Builders of production lines need a floor-standing six-axis robot arm to move castings, body panels and loaded pallets between machines. They buy the arm as a component, bolt it down inside a fenced cell, fit their own gripper and run it from a control cabinet that stands apart. Cells stand close together, so width counts. The arm works several shifts a day among dust and splashes.

A stopped line is costly. Motors must be exchangeable on the shop floor, and the arm must be movable by hand after a power failure. ISO 10218-1 applies, and the three main axes need mechanical end stops. Buyers compare prices within this class but pay for reliability: this is a middle-priced product.

We have general machining, gear cutting, sheet-metal work, welding, painting and assembly. Foundries, forges, plastics and rubber moulders, extruders and component dealers supply the rest.

| Need | Target or limit |
|---|---|
| Payload | 350 kg |
| Payload's centre | up to 200 mm in front of the tool plate |
| Reach, vertical axis to wrist centre | 3300 mm |
| Speed of each axis, in short moves | at least 70°/s |
| Turn about the foot | ±180° |
| Repeatability | ±0.2 mm |
| Mass without cabinet | at most 3000 kg |
| Width across the shoulder | at most 1600 mm |
| Base on the floor, with sockets | within 1100 × 1100 mm |
| Tool plate | ISO 9409-1, 200 mm pitch circle, M12, 125 mm recess |
| Supply to the cabinet | three-phase 400 V |
| Protection | IP54 |
| Position kept without mains | one year |
| Volume | 200 a year |

# The design

The payload weighs 350 × 9.81 = 3.43 kN, and its distance from each axis decides most of this robot. I set the shoulder 400 mm in front of the vertical axis and 1000 mm up, the lower arm at 1170 mm, and the wrist centre 1755 mm along a forearm whose line lies 310 mm above the elbow. The tool plate is 320 mm beyond the wrist centre, so the load's centre is 520 mm beyond it.

**Who carries the forearm**

The plain layout puts the third drive at the elbow. At full stretch the second axis then holds the payload on a lever of about 3.4 m: 3.43 × 3.4 = 11.7 kNm before any link's own weight. The cycloidal reducer I want there is rated at 9 kNm. A motor and reducer at the elbow would also add 163 kg.

I choose a parallelogram instead. The third drive sits at the shoulder and turns a 550 mm crank, and a rod carries the motion to an equal tail behind the elbow. The second axis now feels the payload only through the lower arm's length: 3.43 × 1.17 = 4.0 kNm. The third takes 3.43 × 2.30 = 7.9 kNm at full stretch. Both can use the same 11 kW motor and 248:1 reducer.

The price is a limited elbow. The crank must stay between 25° and 156° from the lower arm, or the parallelogram closes. Near 156° the rod works on a short lever. With some 3.5 kNm estimated for the links' own weight, it pulls 11.4 / (0.55 × sin 24°) = 51 kN, and about 100 kN at the drive's peak torque. Its 46 mm thick waist sees some 14 MPa while holding.

Own weight still overloads both drives, so each gets help. A counterweight on the crank follows the forearm's angle, as the load does. Two steel plates of 200 mm, about 255 kg together, give 2.2 kNm with the crank level, and the crank's and rod's own weight about 1 kNm more. I estimate that the third axis then holds 8.7 kNm at most, even with the load 300 mm out. At 80% efficiency that is 8700 / 248 / 0.8 = 44 Nm at the motor, of 48.

For the lower arm a weight would be too heavy: 5.5 kNm at 0.9 m needs over 600 kg. A nitrogen spring does the same with the arm level, pulling about 41 kN on a 134 mm lever. It leaves the second axis at most about 7.4 kNm.

**Shoulder and foot**

The two shoulder motors plug straight into their reducers, one on each side. Spur stages would make the shoulder narrower but add gears and oil rooms, and 1450 mm is already inside the limit.

The vertical axis is different, because the cables need its centre. There I use a hollow reducer with a 22:118 gear pair beside it, about 200:1 overall. The cables rise through a fixed pipe. About 1.25 m of free length takes the half turn, so they twist by 144° a metre.

A fixed end stop would cost part of the full circle. A steel block therefore slides 65 mm either way in a T-slot, pushed by the turret, until it meets a 50 × 3 mm steel tube. The tube folds at an estimated 110 kN: over 75 mm that absorbs 8.3 kJ, and friction takes the rest of about 9.5 kJ. A folded tube is replaced. Axes 2 and 3 get polyurethane buffers.

**The wrist**

Motors behind the elbow with concentric shafts would lighten the front. But motors 5 and 6 weigh 24 and 13 kg and add only about 0.57 kNm at the elbow, so I keep them forward and avoid the long shafts and bevel gears. Motor 5 lies across the forearm, 300 mm behind the wrist centre, and drives through three spur gears in an oil room. Motor 6 rides on the wrist.

The wrist hangs on one prong, carried by the reducer's own bearings. A second prong would need another bearing in line and would block the side where the cables cross the axis.

Axis 4 and axis 5 both meet 3.43 × 0.52 = 1.78 kNm from the payload, or some 1.94 kNm with the wrist's own weight. They are rated at 2.15 and 2.55 kNm. Axis 6 has 1.6 kNm, enough for a load 460 mm off its centre line.

**Links and how to make them**

Welded boxes would suit a handful of robots. These links combine curved hollows, bearing seats and motor pads, and at 200 a year sand casting in ductile iron is the better route. Printed sand moulds need no core boxes. Machined faces and large seats generally get 4 mm of stock, and most large fits are honed after milling.

The forearm is cast in A356 and aged to T6, because iron with the same walls would weigh over two and a half times as much. Its plain tube, 13 mm thick, sees only about 10 MPa from the payload, so stiffness sets its size there. The stress in the cut-open front near the wrist isn't worked out yet.

The rod pulls well inside the ring that holds the crank's reducer and twists the turret's near cheek. That cheek is therefore a closed box from the deck upward. Each rod eye has two taper roller bearings on two forged trunnions, drawn tip to tip by an M16 screw. Loose stubs would let the fork's ears spread.

Gears are hobbed from 16MnCr5 and case-hardened, without flank grinding. Their play lies ahead of the reducers, which divide it. At axis 1 it still matters: 0.3 mm / 177 mm / 37.3 × 3300 mm = 0.15 mm at the wrist, or ±0.075 mm.

Flat covers, gaskets and shims are cut by laser. Motors, reducers, bearings, seals, buffers and the gas spring are bought.

**Building and servicing it**

The base is closed from below, then takes the stop, the pipe and reducer 1, and the turret is lowered on. The empty gas spring is pinned to the turret. The crank, rod and counterweight go into the lower arm on the bench, and the assembly hangs between the cheeks while both shoulder drives are pushed in from outside. Elbow, forearm, wrist and harness follow. The spring is charged last and must be emptied before anyone unpins it.

Each motor comes off with four screws. Its brake goes with it, so the link must be slung first. Six buttons on the connector plate each release one brake while an enable button is held, again with the link slung. They need 24 V from the cabinet, which has a battery for them. Three lithium cells keep the encoders' turn counts and are changed one at a time.

**Check against the brief**

The model that follows doesn't yet have the full-speed stops of axes 2 and 3. Its release waits for them, for the reach that they leave and for the calculations and tests still open below.

- Payload and its centre: not shown yet. Axis 3 has the thinnest margin, 8.7 of 9.0 kNm, or 8.4 with the load 200 mm out; axis 4 has 1.94 of 2.15 kNm. Both rest on estimated link weights, so they must be worked out again with the model's masses before release.
- Reach: met as drawn, by 3 mm. At the 156° limit the lower arm's 1170 mm and the 1782 mm from elbow to wrist centre lie 21.5° off a straight line and span 2903 mm: 400 + 2903 = 3303 mm. A forearm of 1730 mm would stop at 3279 mm. Each degree that axis 3's new stops take off the 156° costs another 5 mm, so more than half a degree would miss the reach again.
- Speed: met in mid-range, 80 to 150°/s; missed near the ends of axes 2 and 3, which are slowed to 45°/s until their stops can take full speed. The worst load can be lifted continuously only to about 58°/s on axis 3; faster lifts use the motor's short-time power.
- Turn: met, ±180°.
- Repeatability: to be tested. Gear play on axis 1 uses over a third of it.
- Mass: met, 2606 kg.
- Width: met, 1450 mm.
- Base: met, about 955 × 875 mm with its sockets.
- Tool plate: met in pitch circle, threads, recess and rim, which is the standard's 250 mm across.
- 400 V supply: met, with 400 V motors that induce 335 V at 4133 rpm, the full speed of axes 2 and 3.
- IP54: to be tested. Lip seals, O-rings and gaskets close the joints and boxes.
- Position memory: met by calculation. Three AA cells of about 2.4 Ah at 0.6 mA last 12,000 hours, some 16 months.
- Motor exchange: met, four screws and two plugs each, with the link slung. Motor 5 must be turned to the top first, or its gear oil runs out.
- Moving by hand after a power failure: met by calculation for the brakes' supply only. The brakes open only with 24 V, about 0.6 A for each, so the cabinet has a 24 V battery of 7 Ah that feeds the release buttons when the mains is off. It holds one brake open for 7 / 0.6 = over 11 hours, and moving the arm clear takes minutes. The push needed to turn each reducer backwards has yet to be worked out.
- Life over several shifts a day: not shown. The hours of reducers and bearings, and the castings' fatigue, must be worked out for a typical work cycle.
- Cost at 200 a year: not costed.
- ISO 10218-1: not met yet in its end stops, the rest to be assessed. Only axis 1's stop is sized for a full-speed blow. The buffers of axes 2 and 3 rely on the cabinet's safe limits slowing them to 45°/s near the ends. They must give way to stops that take the rated load at 100°/s, with (100 / 45)² = 4.9 times the energy and without the brakes, which now share the blow; their size is to be worked out, and they may cost some range.

One more weak spot is reducer 1. I estimate up to 30.1 kNm of tilt at rest, against the 34.3 kNm it allows, and 9.7 of 12.7 kNm on reducer 4, so the controller must ease starts and stops at long reach. It can't ease the brakes' stop in a power failure; that tilt is still to be worked out against the reducers' short-time limits.

design.py (build123d, millimetres) builds the pieces and their assembly, and ends with product, the parts list, where each made piece names the folder of its shop programs. Its other words: bodies: what moves as one, the first standing still; joins: how the copies of a body hold; joints: a tree, each at 0 in the pose drawn; stops: copies that meet at the end of a range; loops: pins that close a linkage; couples: gears, screws, belts and cables; followers: pushed along until they touch; cables: drawn only; order: each copy with the way it comes from, and how far; show: about six seconds of the product at work; stands: false if it is held, hung or bolted down; mounted: what a wall, door or bench holds; pushed: stays until it is moved on; yearly: how many are made in a year; spec: the ratings, loads, sizes and flows of such a product; drives: what moves each axis; tools: tool points with their payload. Part 1 of 5:

FILE: design.py
"""Six-axis parallelogram robot: 350 kg at the wrist, 3300 mm reach. It faces -x; the near side is -y."""

import math
from functools import cache
from typing import NamedTuple

from build123d import *


# ---------------------------------------------------------------- axes
SHOULDER_X, SHOULDER_Z = -400, 1000
ARM_L = 1170  # lower arm and parallel rod
CRANK_L = 550  # crank and elbow tail
ELBOW_RISE = 310  # elbow to the forearm's line
FOREARM_L = 1755  # elbow to the wrist centre
WRIST_L = 320  # wrist centre to the flange's face
LEAN, PITCH, TAIL_DROP = 20, 18.5, 7.5  # lower arm back, forearm up, tail under the forearm's line

# ---------------------------------------------------------------- foundry and machine shop
STOCK = 4  # machining allowance on castings
LEAD_IN = 1  # chamfer at the mouth of a seat
SLIP, PRESS, RUN = 0.04, 0.06, 0.05  # off the shaft of a slip fit, on that of a press fit, and a running gap
TIGHT, SNUG = 0.03, 0.015  # interference under the rings of large bearings, and under those of small ones
IDLER_GRIP = 0.025  # the idler on its bearing's outer ring, N7; the inner ring stands still and is a sliding fit
GRIND = 0.15  # left on a side for the wheel
PITCHES = {3: 0.5, 4: 0.7, 5: 0.8, 6: 1, 8: 1.25, 10: 1.5, 12: 1.75, 16: 2, 24: 3}  # ISO 261 coarse
CLEAR = {3: 3.4, 4: 4.5, 5: 5.5, 6: 6.6, 8: 9, 10: 11, 12: 13.5, 16: 17.5}  # ISO 273 medium
HEADS = {3: 5.5, 4: 7, 5: 8.5, 6: 10, 8: 13, 10: 16, 12: 18, 16: 24}  # ISO 4762
HEXAGONS = {3: 2.5, 4: 3, 5: 4, 6: 5, 8: 6, 10: 8, 12: 10, 16: 14}
WASHERS = {6: (28, 5), 8: (34, 5), 12: (44, 4)}  # hardened, on the ends of shafts
SINKS = {5: 10, 6: 11, 8: 15, 10: 18, 12: 20, 16: 26}  # DIN 974 counterbores
KEYS = {19: (6, 2.8), 22: (6, 2.8), 24: (8, 3.3), 28: (8, 3.3), 35: (10, 3.3)}  # DIN 6885: width, depth in the hub
PLUG_D, PLUG_PITCH, TAPER_PLUG_L, WAY_D = 16, 1.5, 10, 10  # DIN 908 plugs at the grease inlets, DIN 906 at the outlets; the ways to these
CORD, CORNER, GROOVE = 2, 2.8, (3, 1.55)  # O-rings; the chamfer of a corner groove (18% squeeze), a face groove (22%)
NEST = CORNER * (1 - math.sqrt(0.5))  # from the corner's two faces to the middle of the cord


class Motor(NamedTuple):
    """AC servo motor. Its flange lies on z = 0, the shaft points to -z, the sockets to +x."""
    name: str
    kg: float
    side: float
    length: float
    cap_side: float
    cap_length: float
    flange: float
    pcd: float
    screw: int
    spigot: float
    shaft: int
    shaft_length: float
    end_screw: int
    riser: float  # under the signal socket
    socket: int  # the power socket's thread


MAIN_MOTOR = Motor("AC servo motor 180, 400 V, 11 kW, 48 Nm at 36 A up to 2200 rpm, 35 Nm at 3000 rpm, to 4500 rpm, 24 V brake 72 Nm, absolute encoder", 38, 180, 250, 96, 55, 18, 200, 12, 114.3, 35, 50, 12, 0, 40)
ARM_MOTOR = Motor("AC servo motor 160, 400 V, 5.5 kW, 17.5 Nm, to 4500 rpm, 24 V brake 24 Nm, absolute encoder", 24, 160, 208, 104, 40, 14, 185, 10, 130, 24, 48, 8, 22, 23)
HAND_MOTOR = Motor("AC servo motor 130, 400 V, 2.9 kW, 14 Nm, to 4500 rpm, 24 V brake 20 Nm, absolute encoder", 13, 130, 215, 96, 36, 12, 145, 8, 110, 19, 40, 6, 14, 23)
SPIGOT_H, SHAFT_SHOULDER = 6, 8  # from the flange, on every motor
SIGNAL_SOCKET, SOCKET_H = 23, 12


class Reducer(NamedTuple):
    """Cycloidal reducer. Its output face lies on z = 0, the input is toward +z."""
    name: str
    kg: float
    ratio: float
    flange_d: float
    body_d: float
    carrier_d: float
    pilot_d: float
    case: tuple  # from, to
    flange: tuple
    case_pcd: float
    case_screw: int
    case_angles: tuple
    case_tapped: bool
    out_pcd: float
    out_screw: int
    out_spread: tuple  # about each of the carrier's three posts
    out_tapped: bool
    sun_d: float
    crank_r: float
    hollow: float
    outlet: float  # the angle of the grease way through the carrier, on its screws' circle


def spaced(count, first=0, without=()):
    """Angles at even steps round a circle."""
    return tuple(first + 360 * k / count for k in range(count) if k not in without)


SWING_UNIT = Reducer("hollow cycloidal reducer RV-500C class, 4900 Nm, ratio 37.34", 135, 37.34, 500, 430, 370, 140, (10, 120), (65, 110), 465, 16, spaced(20, 0, (16, 17)), True, 300, 16, (-21, -7, 7, 21), False, 120, 122, 84, 120)
SHOULDER_UNIT = Reducer("cycloidal reducer RV-900N class, 9000 Nm, ratio 248", 125, 248, 440, 390, 335, 120, (8, 140), (60, 100), 415, 12, spaced(24, 7.5), False, 264, 16, (-24, -12, 0, 12, 24), False, 56, 88, 0, 253)
ROLL_UNIT = Reducer("hollow cycloidal reducer RV-260C class, 2550 Nm, ratio 38.6", 72, 38.6, 398, 350, 305, 110, (10, 140), (85, 130), 375, 12, spaced(24, 0, (3, 5, 6, 7, 8, 9, 15, 16, 17)), True, 250, 12, (-21, -7, 7, 21), False, 96, 100, 64, 240)
BEND_UNIT = Reducer("cycloidal reducer RV-260N class, 2550 Nm, ratio 111", 27, 111, 260, 222, 190, 80, (6, 95), (55, 85), 242, 10, spaced(16, 11.25), False, 150, 16, (-22, 0, 22), True, 32, 54, 0, 102)
TWIST_UNIT = Reducer("cycloidal reducer RV-160N class, 1600 Nm, ratio 41", 19, 41, 230, 190, 160, 56, (-10, 71), (-10, 18), 211, 8, spaced(16, 11.25), False, 104, 12, (-36, -12, 12, 36), True, 32, 44, 0, None)
PILOT_H, PLANET_W = 6, 13  # the carrier's pilot and its planet gears
DOWEL_D, DOWEL_L, DOWEL_PLAY = 12, 24, 0.02
DIAMOND_L, DIAMOND_LAND, DIAMOND_W = 26, 2, 10  # the pilot centres each carrier, so the pin that clocks it has a diamond head: its length, its two lands, and its width toward the axis


class Gear(NamedTuple):
    module: float
    teeth: int
    width: float
    bore: float
    length: float  # with its hub
    journal: tuple = ()  # diameter and length, on the hub of a long pinion


SWING_PINION, SWING_WHEEL = Gear(3, 22, 30, 35, 50), Gear(3, 118, 28, 104, 28)
ROLL_PINION, ROLL_WHEEL = Gear(2, 24, 28, 24, 99, (40 + SNUG, 65)), Gear(2, 96, 24, 82, 24)
BEND_PINION, BEND_IDLER, BEND_WHEEL = Gear(2.5, 32, 24, 24, 49), Gear(2.5, 72, 22, 52 - IDLER_GRIP, 26), Gear(2.5, 64, 22, 22, 28)
TWIST_PINION, TWIST_WHEEL = Gear(2, 20, 24, 19, 74, (30 + SNUG, 46)), Gear(2, 70, 20, 28, 22)
BACKLASH, PRESSURE_ANGLE, WHEEL_HUB_D = 0.15, 20, 36
TWIST_HUB_D = 33  # it only spaces the wheel from its bearing, and the keyway cuts clean through it
SWING_WHEEL_AT, ROLL_WHEEL_AT, BEND_WHEEL_AT, TWIST_WHEEL_AT = 138, 205, 122, 87  # from the reducer's output face
SWING_WHEEL_PCD, ROLL_WHEEL_PCD, WHEEL_SCREWS = 150, 118, spaced(6, 30)
WHEEL_RIM, WHEEL_RECESS, SLEEVE_FLANGE_T = 20, (8, 6), 12  # the bolted wheels: past the pitch circle; under the web and over it
IDLER_PIN_D, IDLER_PIN_DEPTH, IDLER_COLLAR, IDLER_LIP, IDLER_HUB_D = 20, 10, (32, 11), 3, 70
GEAR_GAP = 3  # from a gear to a machined wall; a cored one keeps 5 and more


def centres(a, b):
    return a.module * (a.teeth + b.teeth) / 2


class Ring(NamedTuple):
    """A bearing or a seal."""
    bore: float
    d: float
    width: float
    name: str = ""
    grams: float = 0


SWING_BEARING = Ring(100, 125, 13, "deep groove ball bearing 61820, 100 x 125 x 13", 306)
ROLL_BEARING = Ring(80, 100, 10, "deep groove ball bearing 61816, 80 x 100 x 10", 150)
CRANK_BEARING = Ring(300, 340, 20, "slim ball bearing 300 x 340 x 20, 2RS, sealed and greased for life", 2200)
ELBOW_BEARING = Ring(90, 160, 32.5, "taper roller bearing 30218, 90 x 160 x 32.5", 2550)
ROD_BEARING = Ring(60, 110, 23.75, "taper roller bearing 30212, 60 x 110 x 23.75", 880)
BEND_BEARING = Ring(30, 55, 13, "deep groove ball bearing 6006, 30 x 55 x 13", 120)
IDLER_BEARING = Ring(25, 52, 15, "deep groove ball bearing 6205 C3, 25 x 52 x 15", 130)
TWIST_BEARING = Ring(25, 47, 12, "deep groove ball bearing 6005, 25 x 47 x 12", 80)
ROLL_SUPPORT, TWIST_SUPPORT = Ring(40, 68, 15, "deep groove ball bearing 6008, 40 x 68 x 15", 190), BEND_BEARING  # behind the long pinions' teeth
SWING_SEAL = Ring(80, 100, 10, "rotary shaft seal 80 x 100 x 10, type A, nbr", 62)
ROLL_SEAL = Ring(60, 80, 8, "rotary shaft seal 60 x 80 x 8, type A, nbr", 39)
ELBOW_SEAL = Ring(120, 160, 12, "rotary shaft seal 120 x 160 x 12, type A, nbr", 190)
ROD_SEAL = Ring(80, 110, 10, "rotary shaft seal 80 x 110 x 10, type A, nbr", 85)
EYE_BEARING = Ring(40, 68, 38, "full-complement cylindrical roller bearing SL04 5008, 40 x 68 x 38, 2RS, sealed and greased for life", 530)
EARTH_WASHER = Ring(6.4, 11, 0.7, "toothed lock washer DIN 6798 A 6.4", 0.35)
COPPER_RING = Ring(16.2, 20, 1.5, "copper sealing ring DIN 7603 A 16 x 20 x 1.5", 1.4)


class Circlip(NamedTuple):
    """For a bore, DIN 472."""
    d: float
    thick: float
    groove: float
    slot: float
    lug: float
    back: float
    hole: float
    gap: float
    grams: float


IDLER_CIRCLIP, EYE_CIRCLIP = Circlip(52, 2, 55, 2.15, 6.7, 4.7, 2.5, 7.6, 8.8), Circlip(68, 2.5, 71, 2.65, 7.8, 6.1, 3, 10, 18)


class Buffer(NamedTuple):
    """Polyurethane, 95 Shore A, on a steel plate with a stud. It gives half its height, at 35 MPa, and takes 7 J for each cm3 on the way."""
    name: str
    d: float
    high: float
    stud: int
    grams: float


# The small one bears 69 kN and takes 0.44 kJ, the large one 109 kN and 1.4 kJ; the loaded arm, with a brake released, leans on them with a third of that force at most.
# With the brakes closing they stop it from 45 degrees a second, to which the drives' safe limits slow axes 2 and 3 near the ends of their ranges.
SHOULDER_BUFFER, ELBOW_BUFFER, BUFFER_STUD = Buffer("Buffer", 50, 32, 10, 130), Buffer("Elbow buffer", 63, 63, 12, 330), 20


class Clip(NamedTuple):
    """A rubber-lined P-clip, DIN 3016."""
    name: str
    bore: float
    reach: float  # from its screw to the middle of its eye


ARM_CLIP, BASE_CLIP, WRIST_CLIP = Clip("Cable clip", 40, 36), Clip("Harness clip", 65, 48), Clip("Wrist clip", 20, 26)
CLIP_T, CLIP_W, CLIP_BOSS_R = 3, 20, 15

# ---------------------------------------------------------------- base
PLATE_W, PLATE_T, PLATE_R = 860, 35, 105
RELIEF_W, RELIEF_H = 350, 6  # the plate stands on its four corners
BASE_H, BASE_TOP_T = 235, 44
ANCHOR_D = 26  # for M24
ANCHORS = [(x, side * y) for side in (-1, 1) for x, y in ((-360, 215), (-335, 335), (-215, 360), (215, 360), (335, 335))]
BOX_X, BOX_W, BOX_H = 490, 540, 218  # connector box
BOX_MOUTH, BOX_Z, BOX_PLATE = (440, 130), 115, (510, 190)
CASE_Y, CASE_W, CASE_H = 432, 280, 190  # battery box
CASE_MOUTH, CASE_Z, CASE_LID = (216, 104), 112, (264, 146)
LID_T, BOX_PLATE_T, LID_RIM, LID_R = 3, 4, 11, 8
GASKET_T, GASKET_GAP = 2, 1.6  # free and squeezed
CONNECTOR, CONNECTOR_HOLES, CONNECTOR_CUT, CONNECTOR_X = (140, 45, 29), (130, 32), (112, 35), 120  # size 24 B
EARTH_AT, BASE_EARTH_AT = (-120, -46), (452, -160, 68)  # on the plate, and on a lug in the box
BUTTON_D, BUTTON_L, BUTTONS = 16, 24, [(-190, 46)] + [(-50 + 40 * k, 46) for k in range(6)]  # brake release: the enable button, then one for each axis
FLOOR_D, FLOOR_HOLE, FLOOR_SEAT_Z, FLOOR_PCD, FLOOR_SCREWS = 590, 510, 14, 556, spaced(12, 15)  # the cover under the base's room
EYE_SEAT_Y, EYE_SEAT_Z, EYE_SEAT_D = 296, 182, 68  # seats for DIN 580 M16 eye bolts, which lift the bare base; the whole robot is lifted by its fork-lift pads
LUG_Z, ZERO_PIN_X, ZERO_PIN_D = 243, -340, 10  # a pin through the turret's dog and the base's lug sets the zero of axis 1
LIMITER_X, LIMITER_Z, LIMITER_TRAVEL = 310, 168, 65
LIMITER_L, LIMITER_FOOT, LIMITER_NECK, LIMITER_NOSE, LIMITER_R = 100, (96, 30), (68, 70), (50, 104), 8  # width and top of each step
TRACK_PLAY, TRACK_R, TRACK_FLOOR_T, RAIL_X, RAIL_Y = 0.5, 12, 20, (240, 385), (125, 150)
CRUSH_D, CRUSH_WALL, CRUSH_L = 50, 3, 120  # the tube at each end of the slot
CRUSH_SCREW_AT, CRUSH_SEAT = 20, 2  # its screw from the outer end, and the wall that is left under the screw's head
PIPE_WALL, PIPE_COLLAR, PIPE_RIM, PIPE_STANDS, GRIP_L, GRIP_SQUEEZE = 4, 6, 8, 4, 20, 0.8  # cable pipes
BELL_WALL, BELL_L, BELL_LIP = 2, 14, 6  # the bushes in their mouths
POWER_D, SIGNAL_D = (16, 16, 16, 12, 12, 11), 8  # cables, by axis
LUG_D, LUG_T, LUG_L, EARTH_D, EARTH_SEAT_D = 12, 1, 21, 4, 26  # ring terminals and earth leads of 6 mm2, and their bare seats

# ---------------------------------------------------------------- turret
SKIRT_R, SKIRT_Z, DECK_R, FLOOR_Z = 270, 250, 332, 430
BOWL_R, BOWL_LEAN, BOWL_Z, BOWL_WALL = 326, 140, 700, 22
OUTPUT_Y = 222  # both shoulder reducers' output faces
RING_Y, NEAR_RING_R, FAR_RING_R, FAR_RING_Y = (228, 375), 237, 255, (240, 352)
CHEEK_Y, CHEEK_FOOT_Y, BRACKET_Y = (296, 320), 350, 374
HAUNCH_X, HAUNCH_Y, HAUNCH_TOP, HAUNCH_FOOT_R = -100, -231, 980, 20  # the rod pulls well inside the near ring and twists its cheek, so this is a box from the deck to the rear stop
HAUNCH_ROOM = [(-128, 560, 18), (-128, 958, 14), (-158, 958, 14), (-182, 880, 60), (-262, 785, 30), (-286, 690, 20), (-214, 645, 40), (-172, 560, 18)]  # x, z
HAUNCH_WALL, HAUNCH_PRINT_D, HAUNCH_PRINTS = 22, 30, (590, 880)  # its inner wall, and the holes in its back that carry the core
FORK_PAD_X, FORK_PAD_Y, FORK_PAD_Z, FORK_HOLES = 195, 350, 417, 62  # fork-lift pads
DECK_RIBS, DECK_RIB = (23, 42, 90, 150, 210, 270, 330), 3.5  # angles, under the rim
DOG_Z, CASE_SINK = 247, 17  # the dog's underside; the case screws' heads lie under the deck
SWING_MOTOR_ANGLE, PINION_ROOM_D = -62, 82
CABLE_PORT, HAND_PORT, PORT_D = (-325, 750), (36, 540), 60
EAR_AT, EAR_R, CLAMP_PAD = (622, 503), 78, (66, -366, 680)  # the ear's pin takes a sling, or lashes the robot for transport
STOP_R, STOP_ANGLE, REAR_STOP_ANGLE, STOP_Y = 274, 133.5, 88, -262  # the buffers of axis 2, from upright; each is met some 4 degrees past the range, and gives 3 more
STOP_BELLY = [(-490, 720), (-300, 655)]  # x, z: the underside of the front buffer's lug
CRANK_STOP = (255, 41, 439)  # the two buffers under the crank's tail: met half a degree past the range, they give 1.4 more
MARK_PADS, MARK_PAD_H = [(30, 26, -262), (56, 44, 276)], 4  # width, height and y, on the front of each ring, for a zero mark
MOUNT_D, MOUNT_PCD, MOUNT_SCREWS, MOUNT_T, MOUNT_H = 440, 366, spaced(8, 22.5), 16, 44  # motor plates
MOUNT_ROOM, MOUNT_GROOVE_D, MOUNT_PLUGS, MOUNT_PLUG_Z = (339, 19), 346, [(125, -50)], 38  # grease goes in here, through the reducer, and out at the link's hub
COVER_R, COVER_FLAT_R, COVER_WALL, COVER_SKIRT, COVER_PAD = 214, 160, 6, 28, 14
PORT_PLUG = (72, 5, 14)  # head across and high, shank


class Gusset(NamedTuple):
    """Inside the bowl, where a ring bears on its rim. It rounds the crook between the rim and the ring's lug, and climbs the lug."""
    edge: list  # x, y of its free edge
    crook: list  # x, y, from the lug round to the rim
    belly: list  # x, z of the lug's underside
    low: float
    climb_y: float  # where it leaves the rim's height


NEAR_GUSSET = Gusset([(-450, 60), (-440, -70, 150), (-170, HAUNCH_Y - 1)], [(-444, HAUNCH_Y - 1), (-370, HAUNCH_Y - 1, 35), (-414, -173), (-452, -60)], STOP_BELLY, 638, -160)
FAR_GUSSET = Gusset([(-400, 191), (-330, 228), (-236, 250)], [(-412, 247), (-355, 247, 20), (-391, 206)], [(-420, 692), (-360, 692), (-300, 660)], 600, 214)
GUSSET_RISE = 32

# ---------------------------------------------------------------- lower arm, crank and rod
ARM_WALL, ARM_END_R, ARM_HUB_R = 18, 120, 215
ARM_ARCS = [(0, 0, ARM_HUB_R), (100, 190, 200), (2120, 1087, -2000), (0, ARM_L, ARM_END_R), (454, 600, 700)]  # x, z, radius: hub, haunch, hollow back, top, belly
ARM_SIDES = [(-240, 212, 150), (20, 213, 146), (280, 211, 140), (540, 205, 152), (800, 217, 206), (1060, 251, 247), (1320, 261, 258)]  # z, half width on the axis and at the front
PRONG_Y, BOSS_Y, BOSS_R, CROTCH_Z = 178, 268, 116, 762
PANEL_Y, PANEL_Z, PANEL_BOSS_R = 196, 940, 78  # the prongs are sunk on the inside
LEG_Y, DOME_NOSE_R = 180, 112
ARM_HOLE_Z, ARM_HOLE_D, ARM_HOLE_Y = 832, 112, 192
TAIL_ROOM, TAIL_ROOM_Y = [(-8, 870), (89, 632), (89, 590), (400, 590), (400, 870)], 104  # a dent in the back, for the elbow's tail at full reach
BRIDGE, BRIDGE_Z = (50, 90), 565  # across the arm, under the dent. The rod meets its buffer at both ends of the elbow's range, a degree past them, and may go 4 more
HUB_TURN = 38  # the carrier's screws straddle the balancer's pin
ARM_PADS = [(8, 556, 218), (4, 1018, 259)]  # x, z, face: for a dress pack's clamps
FORK_Y, SLOT_Y, FORK_R = 70, 41, 82  # crank and elbow tail
CRANK_Y, CRANK_HUB_R, SHANK_R, KEEL = (-172, -98), 160, 125, 106  # the shank is solid, and a keel under the rod's eye ties both ears to the tail
SHANK_ROOT_R = 12  # the rod bends the shank both ways where it leaves the hub
SHANK_WAIST = (360, -484, -400)  # x, z, radius: a hollow in its underside keeps the wall even where the slot begins
ROD_SWING, ROD_WAY_R, ROD_WAY_END = (20, 161), 81, (440, 44)  # the fork's slot follows the rod from one end of its buffer's stroke to the other
# the ears run out into the slot's floor on these ramps, which leave no notch
FAR_RAMP, NEAR_RAMP = (0.4, (536, 186, 66)), [(560, 86), (890, 14), (890, 200), (560, 200)]  # where it leaves the floor, and an arc at its top; x, z
CRANK_TAIL = [(380, -80), (490, -KEEL, 200), (722, -KEEL, 40), (878, 16, 12), (806, 112, 30), (CRANK_L, FORK_R - 2), (380, 90)]  # x, z
INNER_WEIGHT = [(648, -60, 20), (720, -104, 40), (922, 54, 20), (824, 132, 30), (648, 36, 20)]
OUTER_WEIGHT = [(690, 70, 20), (772, 0, 20), (902, 0, 25), (902, -208, 25), (1275, 102, 15), (1180, 102, 60), (850, 272, 40), (690, 272, 40)]  # it passes outside the turret's cheek and ear
WEIGHT_T, WEIGHT_GRIP, WEIGHT_EYE = 200, (134, 128), (960, 80)  # both plates; under the screws' heads in each; a thread for a lifting eye
WEIGHT_SCREWS, WEIGHT_DOWELS = [(675, -50), (722, -72), (675, 20), (778, -28)], [(720, -20), (780, 85)]
OUTER_SCREWS = [(750, 60), (800, 28), (822, 100), (872, 54)]
ROD_EYE_R, ROD_EYE_Y, ROD_T, ROD_WAIST = 75, 38, 46, 84
ROD_BOSSES = (400, 460, 597, 735, 795, 932, 992)


class Pivot(NamedTuple):
    """One side of a pivot: a flanged trunnion in a taper roller bearing. Its sizes run from the middle plane."""
    bearing: Ring
    seal: Ring
    tip: float
    seat: float
    mouth: float
    face: float
    flange_d: float
    pcd: float
    screw: int
    angles: tuple
    sink: float


SHIM_T, JACK_SCREW = 0.5, 8  # the shims are picked, 0.2 to 1 thick, to set a pair's preload
ELBOW_PIVOT = Pivot(ELBOW_BEARING, ELBOW_SEAL, 121, 120, 172, BOSS_Y - 12, 200, 176, 10, spaced(12), 6)
ROD_PIVOT = Pivot(ROD_BEARING, ROD_SEAL, SHIM_T / 2, 3, ROD_EYE_Y, FORK_Y, 160, 138, 8, spaced(10, 18), 8)
TRUNNION_T, TRUNNION_BORE, CAP_D, CAP_T, CAP_STEM = 14, 60, 154, 7, 14
DRAW_SCREW, DRAW_L, DRAW_SINK, DRAW_THREAD = 16, 90, 20, 30  # from the far side it clamps the trunnions of a rod's eye tip to tip, into one pin that ties the fork's ears

# ---------------------------------------------------------------- balancer
BALANCER_Y, CLEVIS_GAP, CLEVIS_T = 152, 56, 26
CLEVIS_AT, CLEVIS_R = (19, -136), 60
ANCHOR_AT, ANCHOR_R = (-70, 510), 48  # the clevis on the turret's floor
PIN_HEAD_D, PIN_HEAD_T, PIN_PCD, PIN_SCREWS = 76, 8, 64, spaced(3, 90)
EYE_R, EYE_W, EYE_L, EYE_SHANK = 50, 54, 85, 48
SPACER_HUB, SPACER_FLANGE = (50, 3.5), (67, 5)  # diameter and width
STUD_D, STUD_L, EYE_DEPTH = 24, 30, 32  # M24
GAS_D, GAS_L, GAS_ENDS, GAS_BORE, GAS_ROD, GAS_PISTON, GAS_STROKE, GAS_SHUT = 125, 270, (24, 38), 63, 32, 33, 175, 450  # the gas spring; shut: between the eyes

# ---------------------------------------------------------------- elbow housing and forearm
ROLL_FACE_X, ROLL_RING_R, ROLL_RING_T, ROLL_BOSS_X = -300, 219, 42, -36
ROLL_MOTOR_X, NECK_R = 10, 70
KEY_WAY_D = 26  # through the tail's rim, for a key to reach the screws that it hides
LEG_INNER_Y, LEG_R = 128, 112
BELL_R, BELL_X, BELL_STEP_X, TUBE_R, FOREARM_WALL = 222, -176, -278, 131, 13
PRONG_FACE_Y, PRONG_R, GEAR_FLOOR_Y, GEAR_COVER_Y, BEND_MOTOR_Y = 125, 150, 160, 204, 134
GEAR_COVER_T, GEAR_RIM, GEAR_COVER_SCREWS = 6, 24, 14
FOREARM_ROWS = [(-1155, -128, 128, 128, 2), (-1235, -131, 138, 132, 2.1), (-1315, -127, 166, 134, 2.7), (-1395, -118, 192, 135, 3.6), (-1475, -108, 200, 135, 4.5), (-1555, -98, 200, 133, 4.8), (-1635, -90, 200, 132, 4.8)]  # x, y0, y1, half height, fullness
MOUTH = [(-1190, -142), (-1298, -90, 400), (-1425, -42, 600), (-1530, -12, 60), (-1565, 80, 120), (-1605, PRONG_FACE_Y - STOCK)]  # x, y
PAD_X, PAD_SIZE, PAD_Y = (-1117, -590), (200, 122), -146
WINDOW_X, WINDOW_D = -1303, 104
LUG_X, LUG_H = (-1075, -675), 24
POCKET = [(-1570, 98, 45), (-1357, 98, 120), (-1295, 48, 55)]  # x, half height: the opening in the mouth
DOG_X, DOG_Y, DOG_T, DOG_HEAD, DOG_STEM, DOG_HOLES = -296, -223, 6, (30, 90), (130, 24), 60
CAM_X, CAM_PAD, CAM_PADS = -228, (22, 60, 2), spaced(12)  # pads for limit cams, round the bell
THREAD_RELIEF = 7  # the threads for reducer 4 begin under its face
WEB_X, WEB_HOLE = -1070, 56  # the web that takes the cables' grip

# ---------------------------------------------------------------- wrist
HUB_R, HUB_Y, BEND_FACE_Y = 146, (16, 120), 40
NOSE_R, NOSE_BACK_X, TWIST_MOTOR_X = 119, -152, -116
FLANGE_D, FLANGE_T, TOOL_PCD, TOOL_RECESS, TOOL_RECESS_H = 250, 23, 200, 125, 8  # ISO 9409-1-200
TOOL_HOLES = spaced(12, 15)  # the first takes the dowel
FLANGE_BOSS, FLANGE_GRIP, FLANGE_CAP_T, FLANGE_CAP_STEM = (148, 14), 14, 2, (25, 10)
DISC_R, DISC_GAP, DISC_T, DISC_HOLES = 158, 30, 3, [(22, side * 116) for side in (-1, 1)]  # the two holes take a dress pack's ties
DISC_POSTS = [(-34, 124), (-100, 52), (-100, -48)]  # all on the nose's side, out of the 230 degrees that the cables of motor 6 sweep
DISC_CUT_X, DISC_TONGUE = -45, (-115, 98)

# ---------------------------------------------------------------- boards
BRAKE_BOARD, BRAKE_BOARD_AT, BATTERY_BOARD, BOARD_T, BOARD_RIM, STANDOFF_H = (96, 80), (0, -18), (140, 80), 1.6, 6, 10
HOLDERS, HOLDER_HOLES = [(-20, 22 * k) for k in (1, 0, -1)], (46.5, 12)  # the cells' holders, size AA
HEADERS, HEADER_H = ((0, 30), (56, 0)), (11, 7)  # the keyed headers of the brake board and the battery board
BUTTON_HEADERS = [(-38, -22)] + [(-26 + 11 * k, -22) for k in range(6)]  # the enable button's lead ends in a Micro-Fit 43645-0200 plug, the axis buttons' in JST VHR-2N


# ================================================================ places and features
UP, DOWN, NEAR, FAR, FRONT, REAR = (0, 0, 1), (0, 0, -1), (0, -1, 0), (0, 1, 0), (-1, 0, 0), (1, 0, 0)
SIDE = Plane((0, 0, 0), REAR, NEAR)  # sketches in x, z
END = Plane((0, 0, 0), FAR, REAR)  # sketches in y, z
HOME = Location()


def spot(x, y, z, way=UP, toward=None):
    """A place whose z points that way."""
    return Plane((x, y, z), toward or (UP if way[0] else REAR), way).location


def lift(at, z, turn=0):
    return at * Location((0, 0, z), (0, 0, turn))


def flip(at):
    return at * Location((0, 0, 0), (180, 0, 0))


def polar(r, angle):
    return r * math.cos(math.radians(angle)), r * math.sin(math.radians(angle))


def circle(at, pcd, angles):
    """Places on a pitch circle."""
    return [at * Location((*polar(pcd / 2, a), 0)) for a in angles]


def grid(at, points):
    return [at * Location((u, v, 0)) for u, v in points]


def corners(w, h, r=0, u=0, v=0):
    return [(u + a * w / 2, v + b * h / 2, r) for a, b in ((-1, -1), (1, -1), (1, 1), (-1, 1))]


def outline(plane, points):
    """A face from corners (u, v) or (u, v, radius)."""
    bends = []
    for k, p in enumerate(points):
        here, before, after = (Vector(*q[:2]) for q in (p, points[k - 1], points[(k + 1) % len(points)]))
        a, b = (before - here).normalized(), (after - here).normalized()
        r, half = p[2] if len(p) > 2 else 0, math.radians(a.get_angle(b)) / 2
        reach = r / math.tan(half)
        bends.append([here + a * reach, here + (a + b).normalized() * (r / math.sin(half) - r), here + b * reach] if r else [here])
    edges = []
    for bend, following in zip(bends, bends[1:] + bends[:1]):
        if len(bend) == 3:
            edges.append(Edge.make_three_point_arc(*bend))
        if (following[0] - bend[-1]).length > 1e-6:
            edges.append(Edge.make_line(bend[-1], following[0]))
    return Face(Wire(edges)).moved(plane.location)


def belt(plane, arcs):
    """A face from arcs (u, v, radius), anticlockwise, and the tangents between them. A hollow arc has a negative radius."""
    pairs = list(zip(arcs, arcs[1:] + arcs[:1]))
    runs = [math.degrees(math.atan2(b[1] - a[1], b[0] - a[0]) - math.asin((b[2] - a[2]) / math.dist(a[:2], b[:2]))) for a, b in pairs]
    edges = []
    for k, (a, b) in enumerate(pairs):
        turn = (runs[k] - runs[k - 1]) % 360 - (360 if a[2] < 0 else 0)
        bend = [Vector(*a[:2]) + Vector(*polar(a[2], runs[k] - share * turn - 90)) for share in (1, 0.5, 0)]
        edges += [Edge.make_three_point_arc(*bend), Edge.make_line(bend[-1], Vector(*b[:2]) + Vector(*polar(b[2], runs[k] - 90)))]
    return Face(Wire(edges)).moved(plane.location)


def prism(face, way, lo, hi, edge=0):
    """A face drawn out from lo to hi along an axis, with its rims rounded."""
    way = Vector(way)
    solid = Solid.extrude(face.moved(Location(way * lo)), way * (hi - lo))
    if edge:
        rims = [e for e in solid.edges() if abs((e.position_at(0) - e.position_at(0.5)).dot(way)) < 1e-6]
        solid = solid.fillet(edge, rims)
    return solid


def side_slab(points, y0, y1, edge=0, mode=Mode.ADD):
    add(prism(outline(SIDE, points), FAR, min(y0, y1), max(y0, y1), edge), mode=mode)


def plan_slab(points, z0, z1, edge=0, mode=Mode.ADD):
    add(prism(outline(Plane.XY, points), UP, z0, z1, edge), mode=mode)


def end_slab(points, x0, x1, edge=0, mode=Mode.ADD):
    add(prism(outline(END, points), REAR, x0, x1, edge), mode=mode)


def spin(at, points, mode=Mode.ADD):
    """Revolves corners (r, z) or (r, z, radius) about the z of a place."""
    revolve(outline(Plane.XZ, points).moved(at), Axis.Z.located(at), mode=mode)


def boss(at, r, z0, z1, edge=0, mode=Mode.ADD):
    spin(at, [(0, z0), (r, z0), (r, z1, edge), (0, z1)], mode)


def holes(places, d, depth):
    """Plain holes, down from each place."""
    with Locations(*places):
        Cylinder(d / 2, depth, align=(Align.CENTER, Align.CENTER, Align.MAX), mode=Mode.SUBTRACT)


class Cut(NamedTuple):
    """A machined feature. Each place is its mouth, with z out of the metal."""
    kind: str
    name: str
    places: list
    d: float
    depth: float
    cored: float = 0  # the opening that is there before
    pitch: float = 0
    lead: float = LEAD_IN


def faced(name, at, size, inside=0, stock=STOCK):
    """A flat face, round (a diameter) or square (width, height)."""
    return Cut("face", name, [at], size, stock, inside)


def spigot(name, at, d, height, across):
    return Cut("spigot", name, [at], d, height, across)


def bored(name, places, d, depth, cored=0):
    return Cut("bore", name, places, d, depth, cored)


def seat(name, at, d, depth, cored=0):
    """An H7 bore with a lead-in: fine-bored to 100 across, honed beyond."""
    return Cut("seat", name, [at], d, depth, cored)


def sealed_seat(name, at, d, depth, cored=0):
    """An H7 bore whose chamfer is the corner groove of an O-ring."""
    return seat(name, at, d, depth, cored)._replace(lead=CORNER)


def undercut(name, at, size, height):
    """Cut sideways, under metal that stays: round (a diameter) or square (width, length). Its place is the middle of its floor."""
    return Cut("undercut", name, [at], size, height)


def grooved(name, at, mean_d):
    return Cut("groove", name, [at], mean_d, GROOVE[1])


def drilled(name, places, d, depth):
    return Cut("drill", name, places, d, depth)


def spotfaced(name, places, d, height):
    """Seats for screw heads. Each place is the seat itself."""
    return Cut("spot", name, [lift(at, height) for at in places], d, height)


def backfaced(name, places, d, height):
    """Seats for screw heads that are cut from behind, through the screws' holes."""
    return spotfaced(name, places, d, height)._replace(kind="back")


def reamed(name, places, d, depth):
    return Cut("ream", name, places, d, depth)


def tapped(name, places, d, depth, pitch=0):
    return Cut("tap", name, places, d, depth, 0, pitch or PITCHES[d])


def pilot_hole(cut):
    """Diameter and depth of the drill before a tap or a reamer."""
    return (round(cut.d - cut.pitch + 0.01, 1), cut.depth + 3 * cut.pitch) if cut.kind == "tap" else (cut.d - 0.3, cut.depth + 2)


def machine(cuts):
    """Takes the machined features off the part that is being built."""
    tools = []
    for cut in cuts:
        high = cut.depth + (cut.kind == "face")
        if isinstance(cut.d, tuple):
            tool = prism(outline(Plane.XY, corners(*cut.d)), UP, 0, high)
        else:
            r, low = cut.d / 2, -cut.depth
            if cut.kind in ("face", "undercut"):
                section = [(0, 0), (r, 0), (r, high), (0, high)]
            elif cut.kind == "spigot":
                section = [(r, low), (cut.cored / 2, low), (cut.cored / 2, 0.5), (r - LEAD_IN - 0.5, 0.5), (r, -LEAD_IN)]
            elif cut.kind == "seat":
                section = [(0, low), (r, low), (r, -cut.lead), (r + cut.lead, 0), (0, 0)]
            elif cut.kind == "groove":
                section = corners(GROOVE[0], cut.depth, 0, r, low / 2)
            elif cut.kind == "way":  # it ends in the drill's point
                section = [(0, low - 0.6 * (r - 0.5)), (0.5, low - 0.6 * (r - 0.5)), (r, low), (r, 0), (0, 0)]
            elif cut.kind in ("tap", "ream"):
                d, depth = pilot_hole(cut)
                section = [(0, -depth), (d / 2, -depth), (d / 2, low), (r, low), (r, 0), (0, 0)]
            else:
                section = [(0, low), (r, low), (r, 0), (0, 0)]
            tool = Solid.revolve(outline(Plane.XZ, section), 360, Axis.Z)
        tools += [tool.moved(at) for at in cut.places]
    if tools:
        add(tools, mode=Mode.SUBTRACT)


def threads(cuts):
    """The tapped holes among the features, as the product lists them."""
    return [thread(at, cut.d, cut.depth, cut.pitch) for cut in cuts if cut.kind == "tap" for at in cut.places]


def thread(at, d, depth, pitch=0, male=False):
    return {"male": male, "d": d, "pitch": pitch or PITCHES[d], "from": point(at), "to": point(at, z=-depth)}


def point(at, x=0, y=0, z=0):
    return [round(v, 3) for v in (at * Location((x, y, z))).position]


def way(at, direction=UP):
    return [round(v, 6) for v in (at * Location(direction)).position - at.position]


SHOULDER = Location((SHOULDER_X, 0, SHOULDER_Z))
ARM = SHOULDER * Rot(0, LEAN, 0)
CRANK = SHOULDER * Rot(0, PITCH + TAIL_DROP, 0)
ROD = CRANK * Pos(CRANK_L, 0, 0) * Rot(0, LEAN - PITCH - TAIL_DROP, 0)
ELBOW = ARM * Pos(0, 0, ARM_L) * Rot(0, PITCH - LEAN, 0)
FOREARM = ELBOW * Pos(0, 0, ELBOW_RISE)
WRIST = FOREARM * Pos(-FOREARM_L, 0, 0) * Rot(0, -PITCH, 0)
TAIL_X, TAIL_Z = polar(CRANK_L, -TAIL_DROP)
ANCHOR = Vector(ANCHOR_AT[0], BALANCER_Y, ANCHOR_AT[1])
CLEVIS = (ARM * Pos(CLEVIS_AT[0], BALANCER_Y, CLEVIS_AT[1])).position
BALANCER, BALANCER_L = Plane(ANCHOR, FAR, CLEVIS - ANCHOR).location, (CLEVIS - ANCHOR).length
CLEVIS_Y = BALANCER_Y - CLEVIS_GAP / 2 - CLEVIS_T, BALANCER_Y + CLEVIS_GAP / 2 + CLEVIS_T

# ---------------------------------------------------------------- reducers and motors, each in the frame of its links
SWING = spot(0, 0, BASE_H)
SWING_MOTOR = spot(*polar(centres(SWING_PINION, SWING_WHEEL), SWING_MOTOR_ANGLE), FLOOR_Z, UP, FRONT)
FAR_OUTPUT, NEAR_OUTPUT = spot(0, OUTPUT_Y, 0, FAR), spot(0, -OUTPUT_Y, 0, NEAR)
ROLL = spot(ROLL_FACE_X, 0, 0, REAR)
ROLL_MOTOR = spot(ROLL_MOTOR_X, -centres(ROLL_PINION, ROLL_WHEEL), ELBOW_RISE, REAR)
BEND = spot(0, BEND_FACE_Y, 0, FAR)
IDLER_X = -FOREARM_L + centres(BEND_WHEEL, BEND_IDLER)
BEND_MOTOR = spot(IDLER_X + centres(BEND_IDLER, BEND_PINION), BEND_MOTOR_Y, 0, NEAR)
TWIST = spot(FLANGE_T + FLANGE_BOSS[1] - WRIST_L, 0, 0, REAR)
TWIST_MOTOR = spot(TWIST_MOTOR_X, -centres(TWIST_PINION, TWIST_WHEEL), 0, REAR)

# the bosses of the cable clips and the earth leads
TURRET_CLIP, ELBOW_CLIP = spot(-170, 16, 575, UP, NEAR), spot(ROLL_MOTOR_X, 38, 205, REAR, NEAR)
ARM_CLIPS = [spot(x, 11, z, REAR, NEAR) for x, z in ((-136, 380), (-150, 495))]  # a driver passes under the bridge
HARNESS_CLIP = spot(180, -158, LIMITER_Z - TRACK_FLOOR_T, DOWN, FAR)
BASE_EARTH, TURRET_EARTH, ARM_EARTH = spot(*BASE_EARTH_AT, REAR, NEAR), spot(-120, -80, FLOOR_Z, UP, FRONT), spot(-130, -66, 360, REAR, DOWN)


def out_holes(at, unit):
    return circle(at, unit.out_pcd, [post + a for post in spaced(3, 60) for a in unit.out_spread])


def case_holes(at, unit):
    return circle(at, unit.case_pcd, unit.case_angles)


def dowel_hole(at, unit):
    return circle(at, unit.out_pcd, [0])


def motor_holes(at, motor):
    return circle(at, motor.pcd, spaced(4, 45))


def grease_hole(at, unit):
    return circle(at, unit.out_pcd, [unit.outlet])[0]


def outlet_cuts(plug, length, d=WAY_D):
    """A taper plug's thread, and the way from it to a carrier's grease hole."""
    return [tapped("grease outlet", [plug], PLUG_D, TAPER_PLUG_L + 3, PLUG_PITCH), Cut("way", "way to the outlet", [plug], d, length)]


def support_cuts(at, gear, support, cored):
    """The seat of a long pinion's bearing, under its motor. The outer ring slides in it."""
    return [seat("pinion's bearing", lift(at, support.width + 2 - SHAFT_SHOULDER - gear.journal[1]), support.d, support.width + 8, cored)]


def rim_holes(at, size, along):
    """Screw places round the rim of a lid."""
    w, h = size[0] - 2 * LID_RIM, size[1] - 2 * LID_RIM
    return grid(at, [(w * (k / (along - 1) - 0.5), side * h / 2) for k in range(along) for side in (-1, 1)])


def output_cuts(at, unit, cored):
    """What a link has where a reducer's carrier sits on it."""
    collar = [bored("pipe's collar", [lift(at, -PILOT_H - 1)], unit.hollow - 4 + 2 * PIPE_RIM, PIPE_COLLAR - 1, cored)] if unit.hollow else []
    return [seat("carrier pilot", at, unit.pilot_d, PILOT_H + 1, cored), *collar, reamed("carrier dowel", dowel_hole(at, unit), DOWEL_D, DOWEL_L / 2)]


def motor_cuts(at, motor, depth, cored=0):
    """A motor's seat: spigot and four screws."""
    return [sealed_seat("motor spigot", at, motor.spigot, SPIGOT_H + 1, cored), tapped("motor screws", motor_holes(at, motor), motor.screw, depth)]


def trunnion_cuts(x, z, pivot, ear):
    """Both ears of a fork."""
    cuts = []
    for side in (NEAR, FAR):
        at = spot(x, side[1] * pivot.face, z, side)
        cuts += [seat("trunnion bore", at, pivot.seal.bore, ear + 2, pivot.seal.bore - 2 * STOCK),
                 tapped("trunnion screws", circle(at, pivot.pcd, pivot.angles), pivot.screw, 2 * pivot.screw)]
    return cuts


def rod_fork_cuts(x, z):
    faces = [faced("ear", spot(x, side[1] * FORK_Y, z, side), 2 * FORK_R + 2, ROD_SEAL.bore - 2 * STOCK) for side in (NEAR, FAR)]
    return faces + trunnion_cuts(x, z, ROD_PIVOT, FORK_Y - SLOT_Y)


def bearing_cuts(z, pivot, across):
    """Both seats of an eye."""
    cuts = []
    for side in (NEAR, FAR):
        at = spot(0, side[1] * pivot.mouth, z, side)
        cuts += [faced("eye face", at, across, pivot.bearing.d - 2 * STOCK), seat("bearing seat", at, pivot.bearing.d - TIGHT, pivot.mouth - pivot.seat, shoulder_d(pivot))]
    return cuts


def shoulder_d(pivot):
    return pivot.bearing.d - 14


def clevis_cuts(x, z, far_face=CLEVIS_Y[1]):
    """The through bore and the keeper screws of a clevis pin."""
    at = spot(x, CLEVIS_Y[0], z, NEAR)
    return [reamed("balancer pin", [at], EYE_BEARING.bore, far_face - CLEVIS_Y[0] + 2), tapped("pin screws", circle(at, PIN_PCD, PIN_SCREWS), 5, 13)]


# ================================================================ base
BOX_FACE, CASE_FACE = spot(BOX_X, 0, BOX_Z, REAR, FAR), spot(0, CASE_Y, CASE_Z, FAR)
FLOOR_SEAT, LIMITER = spot(0, 0, FLOOR_SEAT_Z, DOWN), spot(LIMITER_X, 0, LIMITER_Z)
SWING_HOLE = grease_hole(SWING, SWING_UNIT)
SWING_OUTLET = spot(SWING_HOLE.position.X, 306, BASE_H - BASE_TOP_T / 2, FAR)
TRACK_END, TRACK_H = LIMITER_L / 2 + LIMITER_TRAVEL + CRUSH_L, BASE_H + STOCK - LIMITER_Z
TRACK_W, TRACK_NECK, WINDOW_L = LIMITER_FOOT[0] + 2 * TRACK_PLAY, LIMITER_NECK[0] + 2 * TRACK_PLAY, LIMITER_L + 16
WINDOWS = grid(LIMITER, [(0, side * (TRACK_END - WINDOW_L / 2)) for side in (-1, 1)])  # the slot has no lips over the tubes, and the limiter goes in there
CRUSH_TUBES = [LIMITER * spot(0, side[1] * TRACK_END, CRUSH_D / 2, (0, -side[1], 0), UP) for side in (NEAR, FAR)]
CRUSH_SCREWS = grid(LIMITER, [(0, side * (TRACK_END - CRUSH_SCREW_AT)) for side in (-1, 1)])

@cache
def base_casting():
    with BuildPart() as room:
        spin(HOME, [(0, -10), (326, -10), (325, FLOOR_SEAT_Z - STOCK), (FLOOR_HOLE / 2, FLOOR_SEAT_Z - STOCK), (FLOOR_HOLE / 2, PLATE_T, 4), (322, PLATE_T, 8), (312, 125, 250), (282, BASE_H - BASE_TOP_T, 40),
                    (0, BASE_H - BASE_TOP_T)])
        end_slab([(20 - BOX_W / 2, PLATE_T + 2, 20), (BOX_W / 2 - 20, PLATE_T + 2, 20), (BOX_W / 2 - 20, BOX_H - 21, 20), (20 - BOX_W / 2, BOX_H - 21, 20)], 240, BOX_X - 22, 10)
        end_slab(corners(*BOX_MOUTH, 15, 0, BOX_Z), 240, BOX_X + 10)
        side_slab(corners(*CASE_MOUTH, 8, 0, CASE_Z), 240, CASE_Y + 10)
        # what stays under the limiter's slot and the lifting eyes' seats, and a boss for the harness
        side_slab([(RAIL_X[0] - 4, LIMITER_Z - TRACK_FLOOR_T, 16), (RAIL_X[1], LIMITER_Z - TRACK_FLOOR_T, 16), (RAIL_X[1], BASE_H), (RAIL_X[0] - 4, BASE_H)], -BOX_W / 2, BOX_W / 2, mode=Mode.SUBTRACT)
        for side in (-1, 1):
            boss(spot(0, side * EYE_SEAT_Y, EYE_SEAT_Z, DOWN), EYE_SEAT_D / 2 + 12, -20, 44, 24, Mode.SUBTRACT)
        boss(HARNESS_CLIP, CLIP_BOSS_R, -50, 0, 3, Mode.SUBTRACT)
    with BuildPart() as base:
        plan_slab(corners(PLATE_W, PLATE_W, PLATE_R), -STOCK, PLATE_T, 3)
        spin(HOME, [(0, 20), (372, 20), (372, PLATE_T + 1), (354, PLATE_T + 1, 16), (337, 128, 300), (306, 205, 120), (288, BASE_H + STOCK, 14), (0, BASE_H + STOCK)])
        end_slab([(-BOX_W / 2, 3, 6), (BOX_W / 2, 3, 6), (BOX_W / 2, BOX_H, 14), (-BOX_W / 2, BOX_H, 14)], 120, BOX_X + STOCK)
        side_slab([(-CASE_W / 2, 20), (CASE_W / 2, 20), (CASE_W / 2, CASE_H, 10), (-CASE_W / 2, CASE_H, 10)], 200, CASE_Y + STOCK)
        side_slab([(-280, 120), (-356, 158, 8), (-356, LUG_Z, 8), (-298, LUG_Z, 4), (-292, 222)], -24, 24, 3)  # lug for the zero pin
        rail = [(RAIL_Y[1] + 6, BOX_H - 5), (RAIL_Y[0], BASE_H + STOCK, 8)]
        end_slab(rail + [(-y, *rest) for y, *rest in rail[::-1]], *RAIL_X)
        boss(SWING_OUTLET, 16, -50, 0, 3)
        add(room.part, mode=Mode.SUBTRACT)
        for at, w, long in ((LIMITER, TRACK_NECK, 2 * TRACK_END - 20), *[(at, TRACK_W, WINDOW_L) for at in WINDOWS]):
            add(prism(outline(Plane(at), corners(w - 2 * STOCK, long - 2 * STOCK, TRACK_R)), UP, STOCK, TRACK_H + 1), mode=Mode.SUBTRACT)
        spin(HOME, [(0, 100), (70, 100), (70, BASE_H - BASE_TOP_T), (42, BASE_H - BASE_TOP_T, 20), (42, BASE_H + 10), (0, BASE_H + 10)], Mode.SUBTRACT)  # cable way
        plan_slab(corners(30, 28, 4, BASE_EARTH_AT[0] + STOCK - 15, BASE_EARTH_AT[1]), PLATE_T, BASE_EARTH_AT[2] + 14)  # lug for the earth lead
        for across in (REAR, FAR):
            add(prism(outline(Plane((0, 0, 0), Vector(UP).cross(Vector(across)), across), corners(RELIEF_W, 4 * RELIEF_H, RELIEF_H, 0, -RELIEF_H)), across, -PLATE_W, PLATE_W), mode=Mode.SUBTRACT)
    return base.part


BASE_CUTS = [
    faced("foot", spot(0, 0, 0, DOWN), (PLATE_W + 4, PLATE_W + 4), 620),
    bored("cover's seat", [lift(FLOOR_SEAT, STOCK + 1)], FLOOR_D + 4, STOCK + 1, FLOOR_HOLE),
    tapped("cover screws", circle(FLOOR_SEAT, FLOOR_PCD, FLOOR_SCREWS), 6, 14),
    tapped("harness clip", [HARNESS_CLIP], 8, 16),
    faced("reducer seat", SWING, 582, 84),
    *output_cuts(SWING, SWING_UNIT, 84),
    tapped("carrier screws", out_holes(SWING, SWING_UNIT), 16, 30),
    drilled("anchor holes", grid(spot(0, 0, PLATE_T + 2), ANCHORS), ANCHOR_D, PLATE_T + 3),
    bored("lifting eye seats", [spot(0, side * EYE_SEAT_Y, BASE_H) for side in (-1, 1)], EYE_SEAT_D, BASE_H - EYE_SEAT_Z),
    tapped("lifting eyes", [spot(0, side * EYE_SEAT_Y, EYE_SEAT_Z) for side in (-1, 1)], 16, 28),
    tapped("zero gauge", [spot(-356, 0, 224, FRONT)], 8, 8),
    reamed("zero pin", [spot(ZERO_PIN_X, 0, LUG_Z)], ZERO_PIN_D, 24),
    drilled("grease way", [SWING_HOLE], WAY_D, BASE_TOP_T / 2),
    *outlet_cuts(SWING_OUTLET, round(SWING_OUTLET.position.Y - SWING_HOLE.position.Y) + 4, 14),
    faced("limiter's slot", LIMITER, (TRACK_NECK, 2 * TRACK_END - 20, TRACK_R), TRACK_NECK - 2 * STOCK, TRACK_H),
    *[faced("tube's pocket", at, (TRACK_W, WINDOW_L, TRACK_R), TRACK_W - 2 * STOCK, TRACK_H) for at in WINDOWS],
    undercut("under the slot's lips", LIMITER, (TRACK_W, 2 * TRACK_END - WINDOW_L), LIMITER_FOOT[1] + TRACK_PLAY),
    tapped("tubes' screws", CRUSH_SCREWS, 6, 12),
    drilled("slot's drain", [spot(LIMITER_X + CRUSH_D / 2 + 8, BOX_W / 2, LIMITER_Z + WAY_D / 2 - 1, FAR)], WAY_D, BOX_W / 2 - TRACK_END + 2),
    faced("connector face", BOX_FACE, (BOX_W + 4, BOX_H + 12)),
    tapped("plate screws", rim_holes(BOX_FACE, BOX_PLATE, 4), 6, 12),
    spotfaced("earth seat", [BASE_EARTH], EARTH_SEAT_D, STOCK + 1),
    tapped("earth screw", [BASE_EARTH], 6, 13),
    faced("lid face", CASE_FACE, (CASE_W + 4, 2 * (CASE_H - CASE_Z) + 2)),
    tapped("lid screws", rim_holes(CASE_FACE, CASE_LID, 3), 6, 12),
]


@cache
def make_base():
    with BuildPart() as base:
        add(base_casting())
        machine(BASE_CUTS)
    return base.part


# The turret's dog pushes the limiter along until it meets a tube, 3 degrees past the half turn either way. The tube folds under 110 kN, and with the slot's friction
# takes the 9.5 kJ of the loaded arm at full reach and speed in 75 of its 85 mm, or 14 degrees. A folded tube is replaced.
@cache
def make_limiter():
    with BuildPart() as limiter:
        plan_slab(corners(LIMITER_FOOT[0], LIMITER_L, LIMITER_R), 0, LIMITER_FOOT[1])
        plan_slab(corners(LIMITER_NECK[0], LIMITER_L), *(step[1] for step in (LIMITER_FOOT, LIMITER_NECK)))
        r, top = LIMITER_NOSE[0] / 2, LIMITER_NOSE[1]
        spin(HOME, [(0, 0), (r, 0), (r, top - LEAD_IN), (r - LEAD_IN, top), (0, top)])
    return limiter.part


CRUSH_SCREW = spot(CRUSH_SEAT - CRUSH_D / 2, 0, CRUSH_SCREW_AT, REAR)  # the head passes the upper wall, and the first fold starts at that hole
CRUSH_CUTS = [spotfaced("screw's seat", [CRUSH_SCREW], SINKS[6], CRUSH_D - CRUSH_SEAT), drilled("screw", [CRUSH_SCREW], CLEAR[6], CRUSH_SEAT + 1)]


@cache
def make_crush_tube():
    return turned(corners(CRUSH_WALL, CRUSH_L, 0, (CRUSH_D - CRUSH_WALL) / 2, CRUSH_L / 2), CRUSH_CUTS)


# ================================================================ turret
DECK_Z = BASE_H + SWING_UNIT.flange[1]
SWING_BEARING_Z = BASE_H + SWING_WHEEL_AT + SWING_WHEEL.width + 10
SWING_SEAL_Z = SWING_BEARING_Z + SWING_BEARING.width + 4
SWING_GRIP_Z = SWING_SEAL_Z + SWING_SEAL.width + PIPE_STANDS + 2
SWING_BOSS_Z = SWING_GRIP_Z + GRIP_L
FAR_RING, NEAR_RING = SHOULDER * FAR_OUTPUT, SHOULDER * NEAR_OUTPUT
BUFFER_SEATS = [SHOULDER * Rot(0, -STOP_ANGLE, 0) * spot(0, STOP_Y, STOP_R, REAR), SHOULDER * Rot(0, REAR_STOP_ANGLE, 0) * spot(0, STOP_Y, STOP_R, FRONT)]
TAIL_SEATS = [spot(CRANK_STOP[0], side * CRANK_STOP[1], CRANK_STOP[2]) for side in (-1, 1)]
CABLE_PORTS = [spot(CABLE_PORT[0], side[1] * RING_Y[1], CABLE_PORT[1], side) for side in (NEAR, FAR)]
HAND_PORTS = [spot(HAND_PORT[0], side[1] * BRACKET_Y, HAND_PORT[1], side) for side in (NEAR, FAR)]
SWING_PLUG = spot(110, 110, FLOOR_Z)
TIE_BOSS = spot(118, -BRACKET_Y - 2, 611, NEAR)  # its screw takes a dress pack's tie


def ring_point(r, angle):
    """A place round the shoulder in x, z; the angle runs from the rear over the top."""
    u, v = polar(r, angle)
    return SHOULDER_X + u, SHOULDER_Z + v
